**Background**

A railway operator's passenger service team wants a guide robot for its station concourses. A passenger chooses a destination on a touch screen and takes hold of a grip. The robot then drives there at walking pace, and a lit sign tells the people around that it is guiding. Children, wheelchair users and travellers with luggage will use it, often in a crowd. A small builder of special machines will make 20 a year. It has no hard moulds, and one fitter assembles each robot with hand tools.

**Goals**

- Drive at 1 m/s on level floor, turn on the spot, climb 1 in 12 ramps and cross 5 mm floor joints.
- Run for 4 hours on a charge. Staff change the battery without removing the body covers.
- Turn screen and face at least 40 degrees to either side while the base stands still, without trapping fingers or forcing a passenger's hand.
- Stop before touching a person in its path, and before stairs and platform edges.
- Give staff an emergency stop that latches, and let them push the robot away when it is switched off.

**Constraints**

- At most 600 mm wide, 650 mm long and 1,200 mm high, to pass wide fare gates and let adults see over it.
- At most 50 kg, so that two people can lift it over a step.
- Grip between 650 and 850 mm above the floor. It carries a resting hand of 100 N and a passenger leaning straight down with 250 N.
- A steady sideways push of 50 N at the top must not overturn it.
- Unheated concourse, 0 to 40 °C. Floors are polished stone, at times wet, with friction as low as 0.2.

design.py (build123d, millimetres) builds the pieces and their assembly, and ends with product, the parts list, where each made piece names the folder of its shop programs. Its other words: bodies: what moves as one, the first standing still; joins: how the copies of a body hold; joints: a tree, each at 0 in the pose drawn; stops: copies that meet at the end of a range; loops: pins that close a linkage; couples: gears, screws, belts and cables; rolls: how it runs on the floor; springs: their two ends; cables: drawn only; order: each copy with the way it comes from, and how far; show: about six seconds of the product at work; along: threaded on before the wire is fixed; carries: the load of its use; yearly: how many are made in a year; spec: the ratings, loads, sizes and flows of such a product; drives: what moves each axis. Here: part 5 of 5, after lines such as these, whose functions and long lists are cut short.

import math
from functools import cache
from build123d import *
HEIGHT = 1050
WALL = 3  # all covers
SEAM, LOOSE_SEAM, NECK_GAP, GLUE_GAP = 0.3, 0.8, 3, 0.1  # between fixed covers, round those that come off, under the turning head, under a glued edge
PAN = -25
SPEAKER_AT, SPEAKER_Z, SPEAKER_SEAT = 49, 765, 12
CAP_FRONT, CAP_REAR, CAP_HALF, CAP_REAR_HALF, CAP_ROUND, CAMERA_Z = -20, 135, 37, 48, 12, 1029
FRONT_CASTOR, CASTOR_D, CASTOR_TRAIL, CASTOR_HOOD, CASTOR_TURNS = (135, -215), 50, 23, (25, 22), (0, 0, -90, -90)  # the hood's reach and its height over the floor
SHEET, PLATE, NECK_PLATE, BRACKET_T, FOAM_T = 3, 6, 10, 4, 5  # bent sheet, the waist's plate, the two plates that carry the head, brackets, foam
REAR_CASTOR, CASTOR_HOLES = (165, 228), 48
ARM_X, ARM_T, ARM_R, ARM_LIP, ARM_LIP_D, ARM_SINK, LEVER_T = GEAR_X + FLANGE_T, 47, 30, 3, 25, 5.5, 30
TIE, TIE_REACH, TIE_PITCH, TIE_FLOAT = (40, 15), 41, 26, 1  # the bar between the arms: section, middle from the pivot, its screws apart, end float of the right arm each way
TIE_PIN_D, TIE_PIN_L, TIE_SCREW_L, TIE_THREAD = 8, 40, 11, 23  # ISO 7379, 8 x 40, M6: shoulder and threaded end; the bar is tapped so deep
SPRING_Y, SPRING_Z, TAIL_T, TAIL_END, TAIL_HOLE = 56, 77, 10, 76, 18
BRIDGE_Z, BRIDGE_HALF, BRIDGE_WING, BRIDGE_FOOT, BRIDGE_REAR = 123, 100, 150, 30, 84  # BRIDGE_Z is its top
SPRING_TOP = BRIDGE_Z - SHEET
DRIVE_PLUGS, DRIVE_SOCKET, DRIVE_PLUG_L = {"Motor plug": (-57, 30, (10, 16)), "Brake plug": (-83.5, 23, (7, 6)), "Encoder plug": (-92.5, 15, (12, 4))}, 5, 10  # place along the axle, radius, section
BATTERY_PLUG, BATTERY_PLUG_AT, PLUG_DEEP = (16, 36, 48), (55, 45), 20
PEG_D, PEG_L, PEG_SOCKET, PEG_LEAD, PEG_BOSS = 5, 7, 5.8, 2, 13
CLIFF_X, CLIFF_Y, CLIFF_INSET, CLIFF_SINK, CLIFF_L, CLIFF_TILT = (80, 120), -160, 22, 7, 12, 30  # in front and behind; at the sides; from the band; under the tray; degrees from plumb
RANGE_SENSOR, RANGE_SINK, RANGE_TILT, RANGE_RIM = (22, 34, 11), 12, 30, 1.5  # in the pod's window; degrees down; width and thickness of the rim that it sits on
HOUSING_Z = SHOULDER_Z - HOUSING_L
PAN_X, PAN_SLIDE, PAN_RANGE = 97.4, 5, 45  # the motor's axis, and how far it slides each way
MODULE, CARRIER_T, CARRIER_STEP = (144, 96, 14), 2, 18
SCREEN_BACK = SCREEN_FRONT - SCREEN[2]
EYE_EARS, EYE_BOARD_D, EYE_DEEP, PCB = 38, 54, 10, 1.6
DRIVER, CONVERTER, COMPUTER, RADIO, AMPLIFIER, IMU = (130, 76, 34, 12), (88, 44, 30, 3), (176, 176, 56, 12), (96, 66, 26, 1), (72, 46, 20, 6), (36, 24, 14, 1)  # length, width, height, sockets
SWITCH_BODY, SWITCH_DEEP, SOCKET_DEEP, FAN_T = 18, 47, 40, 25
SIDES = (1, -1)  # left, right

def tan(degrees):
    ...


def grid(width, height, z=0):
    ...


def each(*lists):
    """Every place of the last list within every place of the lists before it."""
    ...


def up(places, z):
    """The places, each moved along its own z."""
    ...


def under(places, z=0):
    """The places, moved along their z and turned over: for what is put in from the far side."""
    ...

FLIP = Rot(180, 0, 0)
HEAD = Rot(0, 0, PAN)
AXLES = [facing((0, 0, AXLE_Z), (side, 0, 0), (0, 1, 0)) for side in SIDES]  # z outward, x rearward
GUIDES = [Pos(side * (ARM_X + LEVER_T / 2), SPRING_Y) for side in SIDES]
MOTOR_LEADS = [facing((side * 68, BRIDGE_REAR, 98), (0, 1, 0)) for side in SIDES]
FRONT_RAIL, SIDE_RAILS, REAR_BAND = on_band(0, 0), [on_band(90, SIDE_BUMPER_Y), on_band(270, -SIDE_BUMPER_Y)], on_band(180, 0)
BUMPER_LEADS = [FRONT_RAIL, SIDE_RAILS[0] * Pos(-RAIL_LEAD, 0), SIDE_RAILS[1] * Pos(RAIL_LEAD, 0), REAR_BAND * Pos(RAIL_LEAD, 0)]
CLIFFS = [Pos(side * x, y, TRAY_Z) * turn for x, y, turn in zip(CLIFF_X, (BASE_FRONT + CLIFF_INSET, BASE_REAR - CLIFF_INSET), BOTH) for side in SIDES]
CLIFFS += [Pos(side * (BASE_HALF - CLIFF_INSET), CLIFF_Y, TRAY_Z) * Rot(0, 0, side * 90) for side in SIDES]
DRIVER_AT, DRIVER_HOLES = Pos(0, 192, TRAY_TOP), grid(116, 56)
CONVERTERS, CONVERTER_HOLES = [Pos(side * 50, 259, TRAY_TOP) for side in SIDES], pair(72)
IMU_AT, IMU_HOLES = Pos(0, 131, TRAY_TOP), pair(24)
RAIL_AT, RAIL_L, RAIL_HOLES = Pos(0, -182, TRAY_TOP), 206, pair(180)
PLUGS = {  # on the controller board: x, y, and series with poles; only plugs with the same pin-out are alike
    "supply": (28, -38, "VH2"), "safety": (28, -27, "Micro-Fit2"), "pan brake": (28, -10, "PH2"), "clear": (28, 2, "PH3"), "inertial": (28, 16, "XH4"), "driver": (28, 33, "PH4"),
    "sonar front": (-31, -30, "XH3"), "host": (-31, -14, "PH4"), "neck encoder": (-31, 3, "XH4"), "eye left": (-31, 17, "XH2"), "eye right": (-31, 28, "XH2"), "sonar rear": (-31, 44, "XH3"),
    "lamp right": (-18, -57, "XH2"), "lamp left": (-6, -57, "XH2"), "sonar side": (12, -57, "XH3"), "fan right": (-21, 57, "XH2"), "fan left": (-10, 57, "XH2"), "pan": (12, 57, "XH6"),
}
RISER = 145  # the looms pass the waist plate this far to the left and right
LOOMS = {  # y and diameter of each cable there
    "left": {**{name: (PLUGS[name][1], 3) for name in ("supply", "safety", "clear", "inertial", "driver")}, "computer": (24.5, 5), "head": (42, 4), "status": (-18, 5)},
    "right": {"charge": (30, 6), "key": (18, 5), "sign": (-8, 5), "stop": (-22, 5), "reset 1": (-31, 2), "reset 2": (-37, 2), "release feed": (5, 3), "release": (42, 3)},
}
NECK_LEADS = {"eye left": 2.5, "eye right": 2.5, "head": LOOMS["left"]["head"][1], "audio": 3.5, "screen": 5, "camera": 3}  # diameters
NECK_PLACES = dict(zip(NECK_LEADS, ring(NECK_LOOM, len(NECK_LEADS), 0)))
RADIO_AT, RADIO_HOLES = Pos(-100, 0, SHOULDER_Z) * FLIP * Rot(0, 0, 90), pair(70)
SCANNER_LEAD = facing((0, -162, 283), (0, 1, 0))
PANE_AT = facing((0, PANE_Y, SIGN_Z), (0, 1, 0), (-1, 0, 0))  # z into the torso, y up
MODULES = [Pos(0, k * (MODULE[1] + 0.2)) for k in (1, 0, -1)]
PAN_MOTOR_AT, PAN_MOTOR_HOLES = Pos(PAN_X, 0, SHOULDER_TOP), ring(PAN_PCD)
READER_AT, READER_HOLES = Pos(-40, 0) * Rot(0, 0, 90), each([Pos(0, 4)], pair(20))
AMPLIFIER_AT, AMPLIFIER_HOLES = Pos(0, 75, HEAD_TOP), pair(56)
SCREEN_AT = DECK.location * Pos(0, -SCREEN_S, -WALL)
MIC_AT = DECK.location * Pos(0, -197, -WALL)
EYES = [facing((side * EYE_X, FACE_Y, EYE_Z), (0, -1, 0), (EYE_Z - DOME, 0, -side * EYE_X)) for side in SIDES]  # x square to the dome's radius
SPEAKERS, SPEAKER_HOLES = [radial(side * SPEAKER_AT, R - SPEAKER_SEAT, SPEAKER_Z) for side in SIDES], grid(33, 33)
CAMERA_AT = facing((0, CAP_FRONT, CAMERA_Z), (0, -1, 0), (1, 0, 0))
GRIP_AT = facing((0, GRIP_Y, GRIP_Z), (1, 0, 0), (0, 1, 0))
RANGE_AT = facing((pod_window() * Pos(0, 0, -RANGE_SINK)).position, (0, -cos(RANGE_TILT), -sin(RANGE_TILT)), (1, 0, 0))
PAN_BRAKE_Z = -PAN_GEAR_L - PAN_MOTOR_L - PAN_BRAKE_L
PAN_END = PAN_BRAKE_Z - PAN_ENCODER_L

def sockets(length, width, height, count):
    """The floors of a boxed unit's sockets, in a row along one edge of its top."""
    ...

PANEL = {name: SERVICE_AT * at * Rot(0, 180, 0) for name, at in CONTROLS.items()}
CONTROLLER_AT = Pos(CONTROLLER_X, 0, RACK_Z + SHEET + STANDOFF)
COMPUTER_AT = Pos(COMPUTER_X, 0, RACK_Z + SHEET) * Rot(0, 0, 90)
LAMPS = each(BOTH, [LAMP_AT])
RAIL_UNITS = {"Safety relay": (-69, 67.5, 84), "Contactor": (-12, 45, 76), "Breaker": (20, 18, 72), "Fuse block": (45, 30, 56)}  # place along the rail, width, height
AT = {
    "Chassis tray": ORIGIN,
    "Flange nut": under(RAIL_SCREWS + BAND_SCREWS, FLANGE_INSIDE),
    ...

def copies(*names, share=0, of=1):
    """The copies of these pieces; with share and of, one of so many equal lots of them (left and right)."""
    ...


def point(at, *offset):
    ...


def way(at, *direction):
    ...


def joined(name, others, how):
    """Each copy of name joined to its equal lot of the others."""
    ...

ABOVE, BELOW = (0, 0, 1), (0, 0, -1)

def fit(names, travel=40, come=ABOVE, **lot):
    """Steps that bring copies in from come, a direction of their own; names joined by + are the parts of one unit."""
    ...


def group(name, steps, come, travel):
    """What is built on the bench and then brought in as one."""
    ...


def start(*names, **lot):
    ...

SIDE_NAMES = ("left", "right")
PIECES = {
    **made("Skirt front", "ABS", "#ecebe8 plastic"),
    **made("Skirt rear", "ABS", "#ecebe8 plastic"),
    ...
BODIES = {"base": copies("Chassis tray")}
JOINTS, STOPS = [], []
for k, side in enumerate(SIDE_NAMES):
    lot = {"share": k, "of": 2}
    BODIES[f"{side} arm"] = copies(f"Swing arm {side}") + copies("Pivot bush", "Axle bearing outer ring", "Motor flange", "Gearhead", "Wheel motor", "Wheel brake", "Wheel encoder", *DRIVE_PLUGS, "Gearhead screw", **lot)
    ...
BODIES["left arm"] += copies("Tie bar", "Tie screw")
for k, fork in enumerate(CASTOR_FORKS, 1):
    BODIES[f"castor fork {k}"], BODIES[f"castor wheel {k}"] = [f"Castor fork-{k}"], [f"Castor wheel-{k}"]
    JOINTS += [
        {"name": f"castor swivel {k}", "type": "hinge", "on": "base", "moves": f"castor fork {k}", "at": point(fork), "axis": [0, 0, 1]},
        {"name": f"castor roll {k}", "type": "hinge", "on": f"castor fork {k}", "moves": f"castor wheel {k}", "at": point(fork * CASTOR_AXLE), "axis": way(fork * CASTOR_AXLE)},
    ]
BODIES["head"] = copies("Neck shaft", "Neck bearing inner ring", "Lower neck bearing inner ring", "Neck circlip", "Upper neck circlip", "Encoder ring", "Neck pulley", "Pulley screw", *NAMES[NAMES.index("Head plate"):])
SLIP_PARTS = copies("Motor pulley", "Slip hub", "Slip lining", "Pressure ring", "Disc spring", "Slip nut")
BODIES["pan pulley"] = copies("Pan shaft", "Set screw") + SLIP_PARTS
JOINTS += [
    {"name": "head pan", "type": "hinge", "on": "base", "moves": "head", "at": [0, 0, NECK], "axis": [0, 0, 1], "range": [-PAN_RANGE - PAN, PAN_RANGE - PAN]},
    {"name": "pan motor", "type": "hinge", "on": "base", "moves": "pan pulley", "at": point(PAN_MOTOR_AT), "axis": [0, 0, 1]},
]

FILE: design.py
JOINS = [
    *[join for nut in ("Flange nut", "Floor nut") for join in joined(nut, "Chassis tray", "press")],
    *joined("Pivot bush", "Swing arm left + Swing arm right", "press"),
    *joined("Axle bearing inner ring", "Axle", "press"),
    *joined("Pivot circlip", "Pivot pin", "snap"),
    *joined("Gearhead shaft", "Axle", "glue"),  # a weak retaining compound against fretting; the key carries the torque
    *joined("Tray bush", "Chassis tray", "press"),
    *joined("Bridge nut", "Battery bridge", "press"),
    *joined("Runner nut", "Battery bridge", "press"),
    *joined("Bridge bush", "Battery bridge", "press"),
    *joined("Battery pad", "Battery clamp", "glue"),
    *joined("Loom grommet left", "Waist plate", "glue"),
    *joined("Loom grommet right", "Waist plate", "glue"),
    *joined("Neck grommet", "Head plate", "glue"),
    *joined("Seam strip", "Skirt front", "glue"),
    *joined("Scanner bush", "Scanner bracket", "press"),
    *joined("Neck bush", "Neck shaft", "press"),
    *joined("Screen gasket", "Face panel", "glue"),
    *joined("Tyre", "Wheel centre", "glue"),
    *joined("Bump stop", "Spring guide", "press"),
    *joined("Droop stop", "Spring guide", "press"),
    *[join for unit in RAIL_UNITS for join in joined(unit, "DIN rail", "snap")],
    *joined("Front bumper", "Front rail", "snap"),
    *joined("Side bumper", "Side rail", "snap"),
    *joined("Rear bumper", "Skirt rear", "glue"),
    *joined("Neck bearing inner ring", "Neck shaft", "press"),
    *joined("Lower neck bearing inner ring", "Neck shaft", "press"),
    *joined("Neck circlip", "Neck shaft", "snap"),
    *joined("Upper neck circlip", "Neck shaft", "snap"),
    *joined("Encoder ring", "Neck shaft", "glue"),
    *joined("Cliff sensor", "Cliff holder", "glue"),
    *joined("Sonar", "Sign surround + Rear hatch", "glue"),
    *joined("Service insert", "Rear hatch", "press"),
    *joined("Side sonar", "Torso shell left + Torso shell right", "glue"),
    *joined("Range sensor", "Pod right", "glue"),
    *joined("Stop sleeve", "Stop post", "press"),
    *joined("Grip end", "Grip bar", "glue"),
    *joined("Grip sleeve", "Grip bar", "press"),
    *joined("Grip collar", "Grip sleeve", "glue"),
    *joined("Eye lens", "Face panel", "glue"),
    *joined("Light guide", "Eye lens", "glue"),
    *joined("Pupil", "Eye lens", "glue"),
    *joined("Microphone", "Face panel", "glue"),
    *joined("Visor", "Face panel", "glue"),  # with a clear, elastic adhesive between the pads, as acrylic and nylon expand differently
    *joined("Camera", "Cap", "glue"),
    *joined("Shell insert", "Cheek left + Cheek right + Face panel + Face panel", "press"),  # melted in, and held by their knurls
]


def drive_unit(k, side):
    lot = {"share": k, "of": 2}
    bearing = "Axle bearing inner ring + Axle bearing outer ring"
    return group(f"{side} drive", [
        *start(f"Swing arm {side}"), *fit("Pivot bush", 15, **lot),
        *group(f"{side} axle", [  # the bearings are pressed on by their inner rings, each up to its stop
            *start("Axle", **lot), *fit(bearing, 55, share=2 * k + 1, of=4), *fit("Axle spacer", 45, **lot), *fit(bearing, 35, share=2 * k, of=4),
        ], way(AXLES[k], *BELOW), 70),
        *fit("Motor flange", 30, BELOW, **lot),
        *fit("Gearhead + Gearhead shaft + Wheel motor + Wheel brake + Wheel encoder + Motor plug + Brake plug + Encoder plug", 30, BELOW, **lot), *fit("Gearhead screw", 80, **lot),
        *fit("Axle key", 70, (1, 0, 0), **lot), *fit("Wheel centre", 30, **lot), *fit("Tyre", 30, **lot), *fit("Wheel washer", 15, **lot), *fit("Wheel screw", 30, **lot),
        *fit("Pivot block", 60, (0, 1, 0), **lot), *fit("Pivot pin", 95, **lot), *fit("Pivot circlip", 100, BELOW, **lot), *fit("Pin screw", 60, **lot),
    ], BELOW, 160)


def cliff_unit(k):
    lot = {"share": k, "of": len(CLIFFS)}
    return group(f"cliff {k + 1}", [*start("Cliff holder", **lot), *fit("Cliff sensor", 20, **lot)], BELOW, 80)


def door(name, k, band):
    lot = {"share": k, "of": 2}
    return group(name.lower(), [*start(name), *fit("Lock barrel", 20, **lot), *fit("Lock nut", 40, **lot), *fit("Lock cam", 40, BELOW, **lot)], way(band, 0, 1, 0), 20)


def torso_side(k, side):
    lot = {"share": k, "of": 2}
    return group(f"{side} side", [
        *start(f"Torso shell {side}"), *fit("Side sonar", 25, **lot),
        *group(f"{side} pod", [
            *start(f"Pod {side}"), *([{"put": copies("Range sensor"), "path": [way(RANGE_AT, 0, 0, -14), [120, 0, 0]]}] if k else []),
            *fit("Lamp board", 15, **lot), *fit("Lamp screw", 20, **lot), *fit("Lamp cover", 50, **lot),
            {"put": copies("Cover screw", **lot), "path": [[0, 0, -20], [-SIDES[k] * 120, 0, 0]]},
        ], (SIDES[k], 0, 0), 40),
        *fit("Pod screw", 100, **lot),
    ], (SIDES[k], 0, 0), 130) + fit("Shell screw", 20, **lot)


def cheek(k, side):
    lot = {"share": k, "of": 2}
    return group(f"{side} cheek", [*start(f"Cheek {side}"), *fit("Speaker", 70, BELOW, **lot), *fit("Speaker screw", 70, **lot), *fit("Shell insert", 15, share=k, of=4)], ABOVE, 100)


ORDER = [
    *start("Chassis tray"), *fit("Flange nut", 20), *fit("Floor nut", 10), *fit("Tray bush", 15),
    *fit("Castor plate + Castor fork + Castor wheel", 20, BELOW), *fit("Castor bolt", 70),
    *[{"put": [copy], "path": [[0, 0, -10], point(hole)]} for copy, hole in zip(copies("Castor nut"), 4 * grid(CASTOR_HOLES, CASTOR_HOLES))],

    *[step for k in range(len(CLIFFS)) for step in cliff_unit(k)], *fit("Holder screw", 70),
    *drive_unit(0, "left"), *drive_unit(1, "right"), *fit("Pivot screw", 90), *fit("Tie bar", 40, (0, -1, 0)), *fit("Tie screw", 60),
    *fit("Wheel spring", 70),
    *fit("Motor driver", 110), *fit("Converter 12 V", 110), *fit("Converter 5 V", 110), *fit("Inertial sensor", 110), *fit("Unit screw", 80),
    *fit("DIN rail", 110), *fit("DIN rail screw", 110), *[step for unit in RAIL_UNITS for step in fit(unit, 110)],
    *group("bridge", [
        *start("Battery bridge"), *fit("Bridge nut", 15), *fit("Runner nut", 10), *fit("Bridge bush", 10), *fit("Battery stop", 10, (0, -1, 0)), *fit("Battery stop screw", 20),
        *fit("Spring guide", 40, BELOW), *fit("Spring bolt", 20), *fit("Bump stop", 95, BELOW),
    ], ABOVE, 120),
    *fit("Bridge screw", 240), *fit("Droop stop", 40, BELOW), *fit("Spring cap", 40, BELOW), *fit("Droop screw", 40), *fit("Battery runner", 40), *fit("Runner screw", 40),
    *fit("Lower post", 230), *fit("Tray screw", 90), *fit("Clamp slot nut", 60, (0, 1, 0)),
    *group("waist", [
        *start("Waist plate"), *fit("Loom grommet left", 10), *fit("Loom grommet right", 10), *fit("Upper post", 10), *fit("Upper post screw", 30),
        *fit("Slot nut", 310, (0, 1, 0), of=3), *fit("Hatch slot nut", 190, (0, 1, 0)), *fit("Slot nut", 80, (0, 1, 0), share=1, of=3), *fit("Slot nut", 30, (0, 1, 0), share=2, of=3),
        *group("scanner", [*start("Scanner bracket"), *fit("Scanner bush", 10), *fit("Laser scanner + Scanner lid", 80), *fit("Scanner screw", 15)], BELOW, 20), *fit("Scanner bracket screw", 80), *fit("Tray buffer", 20),
    ], ABOVE, 90),
    *fit("Waist screw", 370),
    *group("electronics", [*start("Electronics tray"), *fit("Computer", 10), *fit("Computer screw", 15), *fit("Standoff", 60), *fit("Standoff screw", 15), *fit("Controller board", 60), *fit("Controller screw", 60)], ABOVE, 350),
    *fit("Buffer nut", 340),
    {"put": copies("Battery", "Battery plug"), "from": [0, 1, 0], "travel": 360},
    *group("clamp", [*start("Battery clamp"), *fit("Battery pad", 10, BELOW)], (0, 1, 0.1), 100), *fit("Clamp screw", 60),
    *door("Door", 0, FRONT_RAIL), *door("Battery door", 1, REAR_BAND),
    *fit("Scanner ledge", 430), *fit("Ledge screw", 360),
    *group("shoulder", [
        *start("Shoulder plate"), *fit("Neck housing", 15, BELOW), *fit("Housing screw", 25),
        *group("neck", [*start("Neck shaft"), *fit("Neck pulley", 110, BELOW), *fit("Pulley screw", 25), *fit("Neck bearing inner ring + Neck bearing outer ring", 80, BELOW), *fit("Upper neck circlip", 80, BELOW)], ABOVE, 90),
        *fit("Lower neck bearing inner ring + Lower neck bearing outer ring", 30, BELOW), *fit("Neck circlip", 20, BELOW),
        *group("retainer", [*start("Bearing retainer"), *fit("Encoder reader", 10, BELOW), *fit("Reader screw", 15)], BELOW, 25), *fit("Retainer screw", 25), *fit("Encoder ring", 20, BELOW), *fit("Neck bush", 15),
        *group("pan drive", [*start("Pan motor plate"), *fit("Pan gearbox + Pan motor + Pan brake + Pan shaft", 30, BELOW), *fit("Pan motor screw", 30), {"put": SLIP_PARTS, "from": list(ABOVE), "travel": 35}, *fit("Set screw", 30)], ABOVE, 260),
        *fit("Pan plate washer", 40), *fit("Pan plate screw", 50),
        {"put": copies("Belt"), "in_place": "threaded"},  # laid on the motor's pulley, slid down over the neck's, and tightened by the motor's plate
        *fit("Stop post", 50), *fit("Stop screw", 130), *fit("Stop sleeve", 50), *fit("Radio", 120), *fit("Radio screw", 50),
    ], ABOVE, 220),
    *fit("Shoulder screw", 60),
    *group("sign", [
        *start("Sign surround"), *fit("Sonar", 25, of=2), *fit("Sign window", 40),
        *group("modules", [*start("Sign carrier"), *[step for k in range(3) for step in fit("Sign module", 30, BELOW, share=k, of=3)], *fit("Module screw", 20)], way(PANE_AT), 40), *fit("Sign screw", 40),
    ], (0, -1, 0), 200),
    *fit("Wing screw", 20),
    {"group": "hatch", "steps": [*start("Rear hatch"), *fit("Sonar", 25, share=1, of=2), *fit("Service insert", 40)]},
    {"put": ["@hatch"], "path": [[0, 0, PEG_L + 2], [0, 100, 0]]}, *fit("Hatch screw", 20),
    *group("service", [
        *start("Service plate"), *fit("Fan", 10), *fit("Fan screw", 20), *fit("Emergency stop + Emergency stop head", 50), *fit("Brake release", 85),
        *fit("Reset button", 85), *fit("Key switch", 85), *fit("Charge socket", 85), *fit("Network socket", 85), *fit("Panel nut", 45),
        *fit("Emergency stop contacts", 30, BELOW), *fit("Reset contacts", 30, BELOW), *fit("Key contacts", 30, BELOW), *fit("Release contacts", 30, BELOW),
    ], (0, 1, 0), 90),
    *fit("Service screw", 50),
    *torso_side(0, "left"), *torso_side(1, "right"),
    *group("head plate", [*start("Head plate"), *fit("Head stop", 10), *fit("Head stop screw", 25), *fit("Amplifier", 10), *fit("Amplifier screw", 40)], ABOVE, 40), *fit("Head plate screw", 45), *fit("Neck grommet", 30),
    *fit("Chin", 40), *cheek(0, "left"), *cheek(1, "right"), *fit("Lug screw", 200),
    *group("grip", [
        *start("Grip bar"), *fit("Grip sleeve", 120), *fit("Grip collar", 20, of=2), *fit("Grip collar", 20, BELOW, share=1, of=2), *fit("Grip end", 20, (1, 0, 0)),
        *fit("Grip bracket", 10, (0, 1, 0)), *fit("Grip screw", 70),
    ], ABOVE, 200),
    *fit("Grip bracket screw", 200),
    *group("face", [
        *start("Face panel"), *fit("Eye lens", 15), *fit("Pupil", 15), *fit("Light guide", 30, BELOW), *fit("Eye board", 20, BELOW), *fit("Eye screw", 20),
        *fit("Microphone", 30, BELOW), *fit("Screen gasket", 30, BELOW),
        *group("screen", [*start("Screen bracket"), *fit("Screen + Screen glass", 30), *fit("Screen screw", 15)], way(HEAD * SCREEN_AT, *BELOW), 40), *fit("Screen bracket screw", 50),
        *fit("Shell insert", 15, share=1, of=2), *fit("Visor", 60),
    ], ABOVE, 160),
    {"put": copies("Chin screw"), "path": [[0, 0, -45], way(HEAD, 0, -150, 0)]},
    *group("crown", [*start("Head shell"), *group("cap", [*start("Cap"), *fit("Camera", 30, BELOW)], ABOVE, 80), *fit("Cap screw", 310)], way(HEAD, 0, 1, 0), 320),
    *fit("Head screw", 320),
    *group("skirt", [*start("Skirt front"), *fit("Seam strip", 30)], (0, -1, 0), 320), *fit("Skirt rear", 320, (0, 1, 0)),
    *fit("Front rail", 10), *fit("Side rail", 10), *fit("Skirt screw", 20), *fit("Front bumper", 15), *fit("Side bumper", 15), *fit("Rear bumper", 50, (0, 1, 0)),
]


def cable(d, colour, *corners):
    """A cable laid through its corners, each bent at four diameters where there is room. A body's name among them holds for those that follow."""
    body, stops = "base", []
    for item in corners:
        if isinstance(item, str):
            body = item
        else:
            stops.append((body, (HEAD * Pos(item)).position if body == "head" else Vector(item)))
    runs = [b - a for (_, a), (_, b) in zip(stops, stops[1:])]
    through = [(*stops[0], runs[0])]
    room = [run.length * (0.95 if k in (0, len(runs) - 1) else 0.49) for k, run in enumerate(runs)]
    for k, ((body, corner), before, after) in enumerate(zip(stops[1:], runs, runs[1:])):
        back = min(4 * d * tan(before.get_angle(after) / 2) + 1, *room[k:k + 2])
        through += [(body, corner - before.normalized() * back, before), (body, corner + after.normalized() * back, after)]
    through.append((*stops[-1], runs[-1]))
    return {"d": d, "finish": f"{colour} rubber", "through": [[body, [round(v, 2) for v in at], [round(v, 3) for v in run.normalized()]] for body, at, run in through]}


def leave(at, length, *offset):
    """The two corners of a cable that leaves a place straight along its z."""
    return [point(at * Pos(*offset or (0, 0, 0)), 0, 0, z) for z in (0, length)]


def enter(at, length, *offset):
    return leave(at, length, *offset)[::-1]


def rising(at, z):
    """The two corners of a cable that leaves a place plumb, to that height."""
    return [point(at), (at.position.X, at.position.Y, z)]


def plug(name, z, aside=0):
    x, y, _ = PLUGS[name]
    return rising(CONTROLLER_AT * Pos(x + aside, y, PCB), z)[::-1]


def terminal(unit, x, y):
    """On a unit of the DIN rail: on its top, or beyond y = 22 on a shoulder."""
    along, _, height = RAIL_UNITS[unit]
    return RAIL_AT * Pos(along + x, y, height - (18 if abs(y) > 22 else 0))


def lane(at, z, x, y):
    """From the DIN rail at height z, between battery and posts, and along the side to x, y."""
    return [*rising(at, z), (at.position.X, -104, z), (x, -104, z), (x, y, z)]


def loom(name, colour, before, low, high, after):
    """A cable that rises from low to high through its place in a grommet at the waist."""
    x, (y, d) = (RISER, LOOMS["left"][name]) if name in LOOMS["left"] else (-RISER, LOOMS["right"][name])
    return cable(d, colour, *before, (x, y, low), (x, y, high), *after)


def outward(at, z, x):
    """From the DIN rail at height z, between battery and posts, out to x."""
    return lane(at, z, x, 0)[:-1]


def beneath(at, x, y):
    """From a socket behind the battery, under the battery's way out, to x, y."""
    return [*rising(at, UNDER_BATTERY), (x, y, UNDER_BATTERY)]


def cliff(k, z):
    """From the back of a cliff sensor up through its holder."""
    return rising(CLIFFS[k] * Pos(0, 0, -CLIFF_SINK), z)


def drive_lead(k, name, d, bow, aside, socket):
    """From a plug on a drive, in a slack bow across under the bridge, and through the far bush to the driver."""
    side, (x, _, z) = SIDES[k], MOTOR_LEADS[1 - k].position + Vector(-SIDES[k] * aside[0], 0, aside[1])
    at = ON_DRIVER[socket if side > 0 else -1 - socket]
    return cable(
        d, "black", f"{SIDE_NAMES[k]} arm", *leave(AT[name][k], 3 * d + 3, 0, 0, DRIVE_PLUG_L),
        "base", (-side * bow[0], bow[1] + side * d / 2, bow[2]), (x, 60, z), (x, 104, z), *beneath(at, at.position.X, 128)[::-1],
    )


def neck(name):
    """Up through the hollow shaft; the length under it is free to twist."""
    at = NECK_PLACES[name]
    return ["head", point(at, 0, 0, 560), point(at, 0, 0, 750)]


UNDER_BATTERY = BRIDGE_Z - 5
ON_DRIVER, ON_12V, ON_5V = each([DRIVER_AT], sockets(*DRIVER)), each(CONVERTERS[:1], sockets(*CONVERTER)), each(CONVERTERS[1:], sockets(*CONVERTER))
ON_COMPUTER, ON_AMPLIFIER = each([COMPUTER_AT], sockets(*COMPUTER)), each([AMPLIFIER_AT], sockets(*AMPLIFIER))
ON_SIGN = up(each([PANE_AT], MODULES), WALL + CARRIER_STEP + 8)
ON_PANEL = {name: at * FLIP * Pos(0, 0, SOCKET_DEEP if name in ("charge", "network") else SWITCH_DEEP) for name, at in PANEL.items()}
ON_SCREEN = SCREEN_AT * Pos(0, 68, SCREEN_BACK + 8) * FLIP
ON_SONARS = under(AT["Sonar"] + AT["Side sonar"], -15)

# Supply rails
#   24 V, 30 A: battery (own protection board and thermistor) > plug > breaker > fuse block, whose negative bar takes all returns; the charging socket has a 15 A fuse.
#   24 V motor rail, 20 A: fuse block > contactor > motor driver (inrush limited) > two wheel motors (3.3 A rated, 9 A peak each) and their encoders.
#   24 V control, 10 A: fuse block > key switch > both converters, and by a 5 A fuse the controller board and the safety relay, which feeds scanner, cliff sensors and wheel brakes (0.3 A each).
#   24 V brake release, 2 A: fuse block, ahead of the key switch > release key > the driver's release input > both wheel brakes. The robot shuts down with a tenth of its charge left for it.
#   12 V, 8 A: converter > computer (3 A), and through the neck to amplifier (1 A) and screen (0.7 A).
#   5 V, 10 A: converter > three sign modules (4.8 A). The computer's USB ports feed radio, camera, range sensor, touch and audio, and read the scanner.
# Controller board: bridge for the pan motor (1.2 A rated, limited to 1.5 A), switches for its brake (0.2 A), two eyes, two lamps, two fans and the relay's two sonar inputs (clear ahead,
#   clear behind), and 5 V with inputs for the pan motor's and the neck's encoders, six sonars and the inertial sensor; 5 V serial links to the motor driver and, by a USB lead, the computer.
# Safety relay, out, each by its own contacts: the contactor's coil; the driver's torque-off inputs; the wheel brakes' supply, so that no back-fed motor rail holds them off; the supply of
#   the pan bridge and pan brake. Its signal outputs are the driver's quick stop and the scanner's choice of field. It reads both wheel encoders, and reports each input to the computer by Ethernet.
#   Emergency stop, latched until Reset: stop button, charging interlock, release key, the contactor's mirror contact, or a speed or direction that isn't allowed. All four outputs open.
#   Protective stop, which resets itself 2 s after the way is clear: scanner's field, sonars, bumpers, cliff sensors. The motors brake; torque goes off and the brakes close at rest,
#   or at once if the speed doesn't fall. Contactor and head stay on. Each sensor bars only the way toward it, so the robot backs off an edge or a touch at creeping speed.
#   The cliff sensors at the sides find an edge that it nears at a flat angle, and bar the way in which it was going.
#   Field by the measured speed, 0.6 m wide, from the bumper, against the stop on wet, polished stone (friction 0.2): at 1.1 m/s 1.0 m against 0.71; at 0.6 m/s 0.5 against 0.24;
#   creeping at 0.25 m/s 0.15 against 0.06, and on a ramp 0.5 against 0.19 down 1 in 12. At rest it has no field, so a guest may use screen and grip; under way the guest walks beside or behind.
#   It only creeps in reverse, and whenever the computer doesn't renew its leave to go faster: on slopes over 1 degree, within 1.5 m of a mapped stair or platform edge, and unless
#   range sensor and front sonars show whole, empty floor as far as the field reaches. The cliff sensors stop it from creeping speed. The driver limits acceleration to 1.5 m/s2.
CABLES = [
    *[cable(5, colour, *leave(AT["Battery plug"][0], 55, 0, y, BATTERY_PLUG[2] - PLUG_DEEP), *lane(at, AT["Battery plug"][0].position.Z + y, 129, 190)[::-1])
      for colour, y, at in (("red", 8, terminal("Breaker", 0, 29)), ("black", -8, terminal("Fuse block", 9, 29)))],
    cable(4, "red", *rising(terminal("Breaker", 0, -29), 160), *rising(terminal("Fuse block", 10, -29), 160)[::-1]),
    cable(4, "red", *rising(terminal("Fuse block", 0, -29), 175), *rising(terminal("Contactor", 0, -29), 175)[::-1]),
    cable(3, "black", *rising(terminal("Fuse block", -9, -14), 185), *rising(terminal("Safety relay", 11, -14), 185)[::-1]),
    cable(3, "yellow", *rising(terminal("Safety relay", 11, -29), 165), *rising(terminal("Contactor", -10, -29), 165)[::-1]),
    cable(4, "red", *lane(terminal("Contactor", 0, 29), 195, -132, 196), *beneath(ON_DRIVER[4], -132, 196)[::-1]),
    cable(4, "yellow", *lane(terminal("Safety relay", 16, 29), 182, -128, 186), *beneath(ON_DRIVER[3], -128, 186)[::-1]),
    cable(4, "black", *lane(terminal("Fuse block", 12, 20), 200, -138, 206), *beneath(ON_DRIVER[5], -138, 206)[::-1]),
    cable(4, "black", *lane(terminal("Fuse block", 0, 29), 190, 134, 226), *beneath(ON_12V[2], 134, 226)[::-1]),
    cable(4, "black", *lane(terminal("Fuse block", -9, 29), 207, -130, 220), *beneath(ON_5V[0], -130, 220)[::-1]),
    loom("charge", "black", outward(terminal("Fuse block", 9, 12), 217, -RISER), 217, 519, enter(ON_PANEL["charge"], 72)),
    loom("key", "black", outward(terminal("Fuse block", 4, 2), 226, -RISER), 226, 574, enter(ON_PANEL["key"], 53)),
    loom("stop", "yellow", outward(terminal("Safety relay", 21.5, 29), 235, -RISER), 235, 600, [(-80, 55, 625), *enter(ON_PANEL["stop"], 36)]),
    cable(2.5, "yellow", *leave(ON_PANEL["charge"], 31, 0, 6, 0), *enter(ON_PANEL["stop"], 24, 0, -13, 0)),
    cable(2.5, "yellow", *leave(ON_PANEL["release"], 24, 0, 13, 0), *enter(ON_PANEL["stop"], 24, 6, -13, 0)),
    loom("release feed", "red", outward(terminal("Fuse block", -2, -8), 264, -RISER), 264, 500, enter(ON_PANEL["release"], 50, 4, -12, 0)),
    loom("release", "red", [*beneath(ON_DRIVER[6], -124, 176), (-124, 140, 230)], 285, 500, enter(ON_PANEL["release"], 35, -4, -12, 0)),
    *[loom(f"reset {n}", "yellow", outward(terminal("Safety relay", 28.5 + k, 29), 243 + k, -RISER), 243 + k, 545, enter(ON_PANEL["reset"], 30, 0, 3 * k, 0)) for n, k in ((1, -1.5), (2, 1.5))],
    loom("supply", "black", outward(terminal("Fuse block", -4, 14), 245, RISER), 245, 395, plug("supply", 395)),
    loom("safety", "yellow", outward(terminal("Safety relay", 20, 12), 255, RISER), 255, 395, plug("safety", 395)),
    loom("clear", "yellow", outward(terminal("Safety relay", 15, 18), 232, RISER), 232, 395, plug("clear", 395)),
    loom("status", "blue", outward(terminal("Safety relay", -24, 10), 274, RISER), 274, 452, [(60, -30, 452), *rising(ON_COMPUTER[8], 435)[::-1]]),
    cable(4, "grey", *lane(terminal("Safety relay", -24, 29), 178, 128, 176), *beneath(ON_DRIVER[8], 128, 176)[::-1]),  # the wheel encoders' signals
    cable(3, "yellow", point(BUMPER_LEADS[0], 0, 0, 4), point(BUMPER_LEADS[0], 0, 0, -20), (-44, -240, 93), (-44, -218, 93)),
    *[cable(3, "yellow", point(at, 0, 0, 4), point(at, 0, 0, -28), (side * 175, -228 + 2 * side, z), (x, -242, z), (x, -218, z)) for side, at, x, z in zip(SIDES, BUMPER_LEADS[1:], (-48, -54), (103, 85))],
    *[cable(2, "yellow", point(BUMPER_LEADS[3], 0, k, GLUE_GAP), point(BUMPER_LEADS[3], 0, k, -45), *lane(terminal("Safety relay", 11 + k, 29), 172 + k, -134, 235 + k)[::-1]) for k in (-1.2, 1.2)],
    cable(3, "yellow", point(SCANNER_LEAD, 4, 0, -24), point(SCANNER_LEAD, 4, 0, 20), (-40, -142, 283), *rising(terminal("Safety relay", 29, -5), 255)[::-1]),
    cable(3, "yellow", point(SCANNER_LEAD, -4, 0, -24), point(SCANNER_LEAD, -4, 0, 14), (-36, -148, 272), *rising(terminal("Safety relay", 24, 4), 245)[::-1]),  # chooses the field
    *[drive_lead(k, *lead) for k in (0, 1) for lead in (("Motor plug", 5, (0, 58, 112), (-3, -3), 2), ("Brake plug", 3, (14, 46, 112), (0, 4), 1), ("Encoder plug", 3, (24, 38, 112), (5, 0), 0))],
    loom("driver", "grey", [*beneath(ON_DRIVER[7], 140, 186), (140, 140, 215)], 215, 395, plug("driver", 395)),
    loom("inertial", "grey", [*rising(IMU_AT * sockets(*IMU)[0], 98), (40, 143, 90), (134, 143, 90), (134, 130, 205)], 205, 395, plug("inertial", 395)),
    cable(2.5, "yellow", *cliff(0, 112), (-66, CLIFFS[0].position.Y, 112), (-66, -218, 112)),
    cable(2.5, "yellow", *cliff(1, 112), (-CLIFF_X[0], -218, 112)),
    *[cable(2.5, "yellow", *cliff(k, 105), *lane(terminal("Safety relay", x, 29), z, side * RISER, 240)[::-1]) for k, side, x, z in ((2, 1, 25, 160), (3, -1, -30, 164))],
    *[cable(2.5, "yellow", *cliff(k, 154), *outward(terminal("Safety relay", x, 29), 154, CLIFFS[k].position.X)[::-1]) for k, x in ((4, 7), (5, -20))],
    loom("computer", "black", [*beneath(ON_12V[0], 152, 196), (152, 150, 225)], 262, 440, rising(ON_COMPUTER[11], 440)[::-1]),
    loom("sign", "black", [*beneath(ON_5V[2], -150, 208), (-152, 150, 225)], 262, 443, enter(ON_SIGN[2], 45, 30, 0, 0)),
    *[cable(3, "grey", *leave(ON_SIGN[k + 1], 22, 0, 15, 0), *enter(ON_SIGN[k], 22, 0, -15, 0)) for k in (0, 1)],
    cable(4, "grey", point(SCANNER_LEAD, 0, 0, -24), point(SCANNER_LEAD, 0, 0, 40), (0, -122, 350), (0, -100, 385), (0, -100, 430), *rising(ON_COMPUTER[0], 430)[::-1]),
    cable(3, "grey", *rising(ON_COMPUTER[1], 443), *enter(ON_SIGN[2], 30, -20, 0, 0)),
    cable(4, "grey", *rising(ON_COMPUTER[2], 465), *rising(RADIO_AT * sockets(*RADIO)[0], 560)[::-1]),
    cable(3, "grey", *rising(ON_COMPUTER[7], 425), *plug("host", 425)),
    cable(5, "blue", *rising(ON_COMPUTER[9], 470), *enter(ON_PANEL["network"], 55)),
    cable(4, "black", *rising(PAN_MOTOR_AT * Pos(0, -7, PAN_END - 4.5), 430), *plug("pan", 420)),
    cable(2.5, "black", point(PAN_MOTOR_AT, 19, 0, PAN_BRAKE_Z + 10), point(PAN_MOTOR_AT, 36, 0, PAN_BRAKE_Z + 10), *plug("pan brake", 420)),
    cable(3, "grey", point(READER_AT, 0, 0, HOUSING_Z - SHEET - 12), (-40, 0, 540), *plug("neck encoder", 440)),
    *[cable(2.5, "grey", *leave(at, 50), point(at * Pos(0, -50, 50)), *plug(name, 416, aside)) for at, name, aside in zip(ON_SONARS, 2 * ["sonar front"] + 2 * ["sonar rear"], (1, -1, -1, 1))],
    *[cable(2.5, "grey", *leave(ON_SONARS[k], 12.5), point(ON_SONARS[k] * Pos(0, -44, 12.5)), *plug("sonar side", 410, aside)) for k, aside in ((4, 1), (5, -1))],
    *[cable(2.5, "black", *leave(at, 25, 0, -26, FAN_T), *plug(f"fan {name}", 418)) for at, name in zip(AT["Fan"], SIDE_NAMES)],
    *[cable(2.5, "black", *rising(at, 637), (side * 155, 0, 637), (side * 155, 0, 490), *plug(f"lamp {name}", 470)) for at, side, name in zip(LAMPS, SIDES, SIDE_NAMES)],
    cable(3, "grey", *leave(RANGE_AT * FLIP, 22, 0, 0, RANGE_SENSOR[2]), (-200, -3, 600), (-200, -3, 633), (-159, -3, 633), (-159, -3, 480), *rising(ON_COMPUTER[6], 435)[::-1]),
    loom("head", "black", [*beneath(ON_12V[1], 152, 210), (158, 156, 225)], 272, 480, [(20, 20, 490), *neck("head"), *rising(ON_AMPLIFIER[3], 790)[::-1]]),
    cable(NECK_LEADS["audio"], "grey", *rising(ON_COMPUTER[4], 450), *neck("audio"), *rising(ON_AMPLIFIER[2], 790)[::-1]),
    cable(NECK_LEADS["screen"], "black", *rising(ON_COMPUTER[3], 450), *neck("screen"), *enter(ON_SCREEN, 50, -20, 0, 0)),
    cable(NECK_LEADS["camera"], "grey", *rising(ON_COMPUTER[5], 450), *neck("camera"), (0, 62, 840), (0, 62, CAMERA_Z), point(CAMERA_AT, 0, 0, -26)),
    *[cable(NECK_LEADS[name], "black", *plug(name, 450)[::-1], *neck(name), (side * 20, 70, 830), *enter(at * FLIP, 42, 0, 0, EYE_DEEP + PCB)) for at, side, name in zip(EYES, SIDES, ("eye left", "eye right"))],
    cable(3, "black", "head", *rising(ON_AMPLIFIER[4], 790), *enter(ON_SCREEN, 40, 20, 0, 0)),
    *[cable(1.5, colour, "head", *leave(MIC_AT * FLIP, 18, x, 0, 6.7), (x - 20, -40, 780), *rising(ON_AMPLIFIER[1] * Pos(x, 0), 780)[::-1]) for colour, x in (("red", 1.5), ("black", -1.5))],
    *[cable(3, "black", "head", *leave(at * FLIP, 60, 0, 0, 18), *rising(ON_AMPLIFIER[k], SPEAKER_Z)[::-1]) for at, k in zip(SPEAKERS, (5, 0))],
]

RUN = 700
product = {
    "name": "Station guide robot",
    "yearly": 20,
    "pieces": PIECES,
    "bodies": BODIES,
    "joins": JOINS,
    "joints": JOINTS,
    "stops": STOPS,
    "loops": [{"between": ["left arm", "right arm"], "at": point(AT["Tie screw"][2], 0, 0, TIE_PIN_L - TIE_FLOAT - LEVER_T / 2), "axis": [1, 0, 0]}],  # the tie bar's screws are pins in the right arm
    "couples": [{"follows": "pan motor", "drive": "head pan", "between": ["Motor pulley-1", "Neck pulley-1"], "belt": "Belt-1"}],
    "springs": [{"copy": f"Wheel spring-{k + 1}", "from": [f"{side} arm", point(GUIDES[k], 0, 0, SPRING_Z)], "to": ["base", point(GUIDES[k], 0, 0, SPRING_TOP)]} for k, side in enumerate(SIDE_NAMES)],
    "rolls": {"along": [0, -1, 0], "wheels": [["left wheel", "Tyre-1"], ["right wheel", "Tyre-2"], ["castor roll 3", "Castor wheel-3"], ["castor roll 4", "Castor wheel-4"]]},
    "drives": [
        *[{"joint": f"{side} wheel", "by": [f"Gearhead-{k}", f"Gearhead shaft-{k}"], "rated": 4, "peak": 10, "speed": 840, "brake": True} for k, side in enumerate(SIDE_NAMES, 1)],
        {"joint": "head pan", "by": ["Pan gearbox-1", "Pan shaft-1"], "rated": 8, "peak": 9, "speed": 60, "brake": True},  # what the slip hub passes
    ],
    "cables": CABLES,
    "order": ORDER,
    "carries": [{"on": ["Grip sleeve-1"], "newtons": 100}],  # a passenger's hand
    "show": [
        {"light": True, "seconds": 0.4},
        {"move": {"head pan": PAN_RANGE - PAN}, "seconds": 1.4},
        {"move": {"head pan": -PAN, "castor swivel 1": -90 - CASTOR_TURNS[0], "castor swivel 2": -90 - CASTOR_TURNS[1]}, "seconds": 1},
        {"move": {"roll": RUN, "left swing": 0, **{f"castor roll {k}": round(math.degrees(2 * RUN / CASTOR_D), 1) for k in (1, 2)}}, "seconds": 2.2},
        {"move": {"head pan": 0}, "seconds": 1},
    ],
    "spec": {
        "size": [516, 579, HEIGHT], "volts": 24, "watts": 130, "run_hours": 4,
        "grams": 40000,
        "loads": [{"on": "Grip sleeve-1", "newtons": 250, "way": [0, 0, -1], "at": point(HEAD * GRIP_AT)}],  # a passenger who leans on it
    },
}
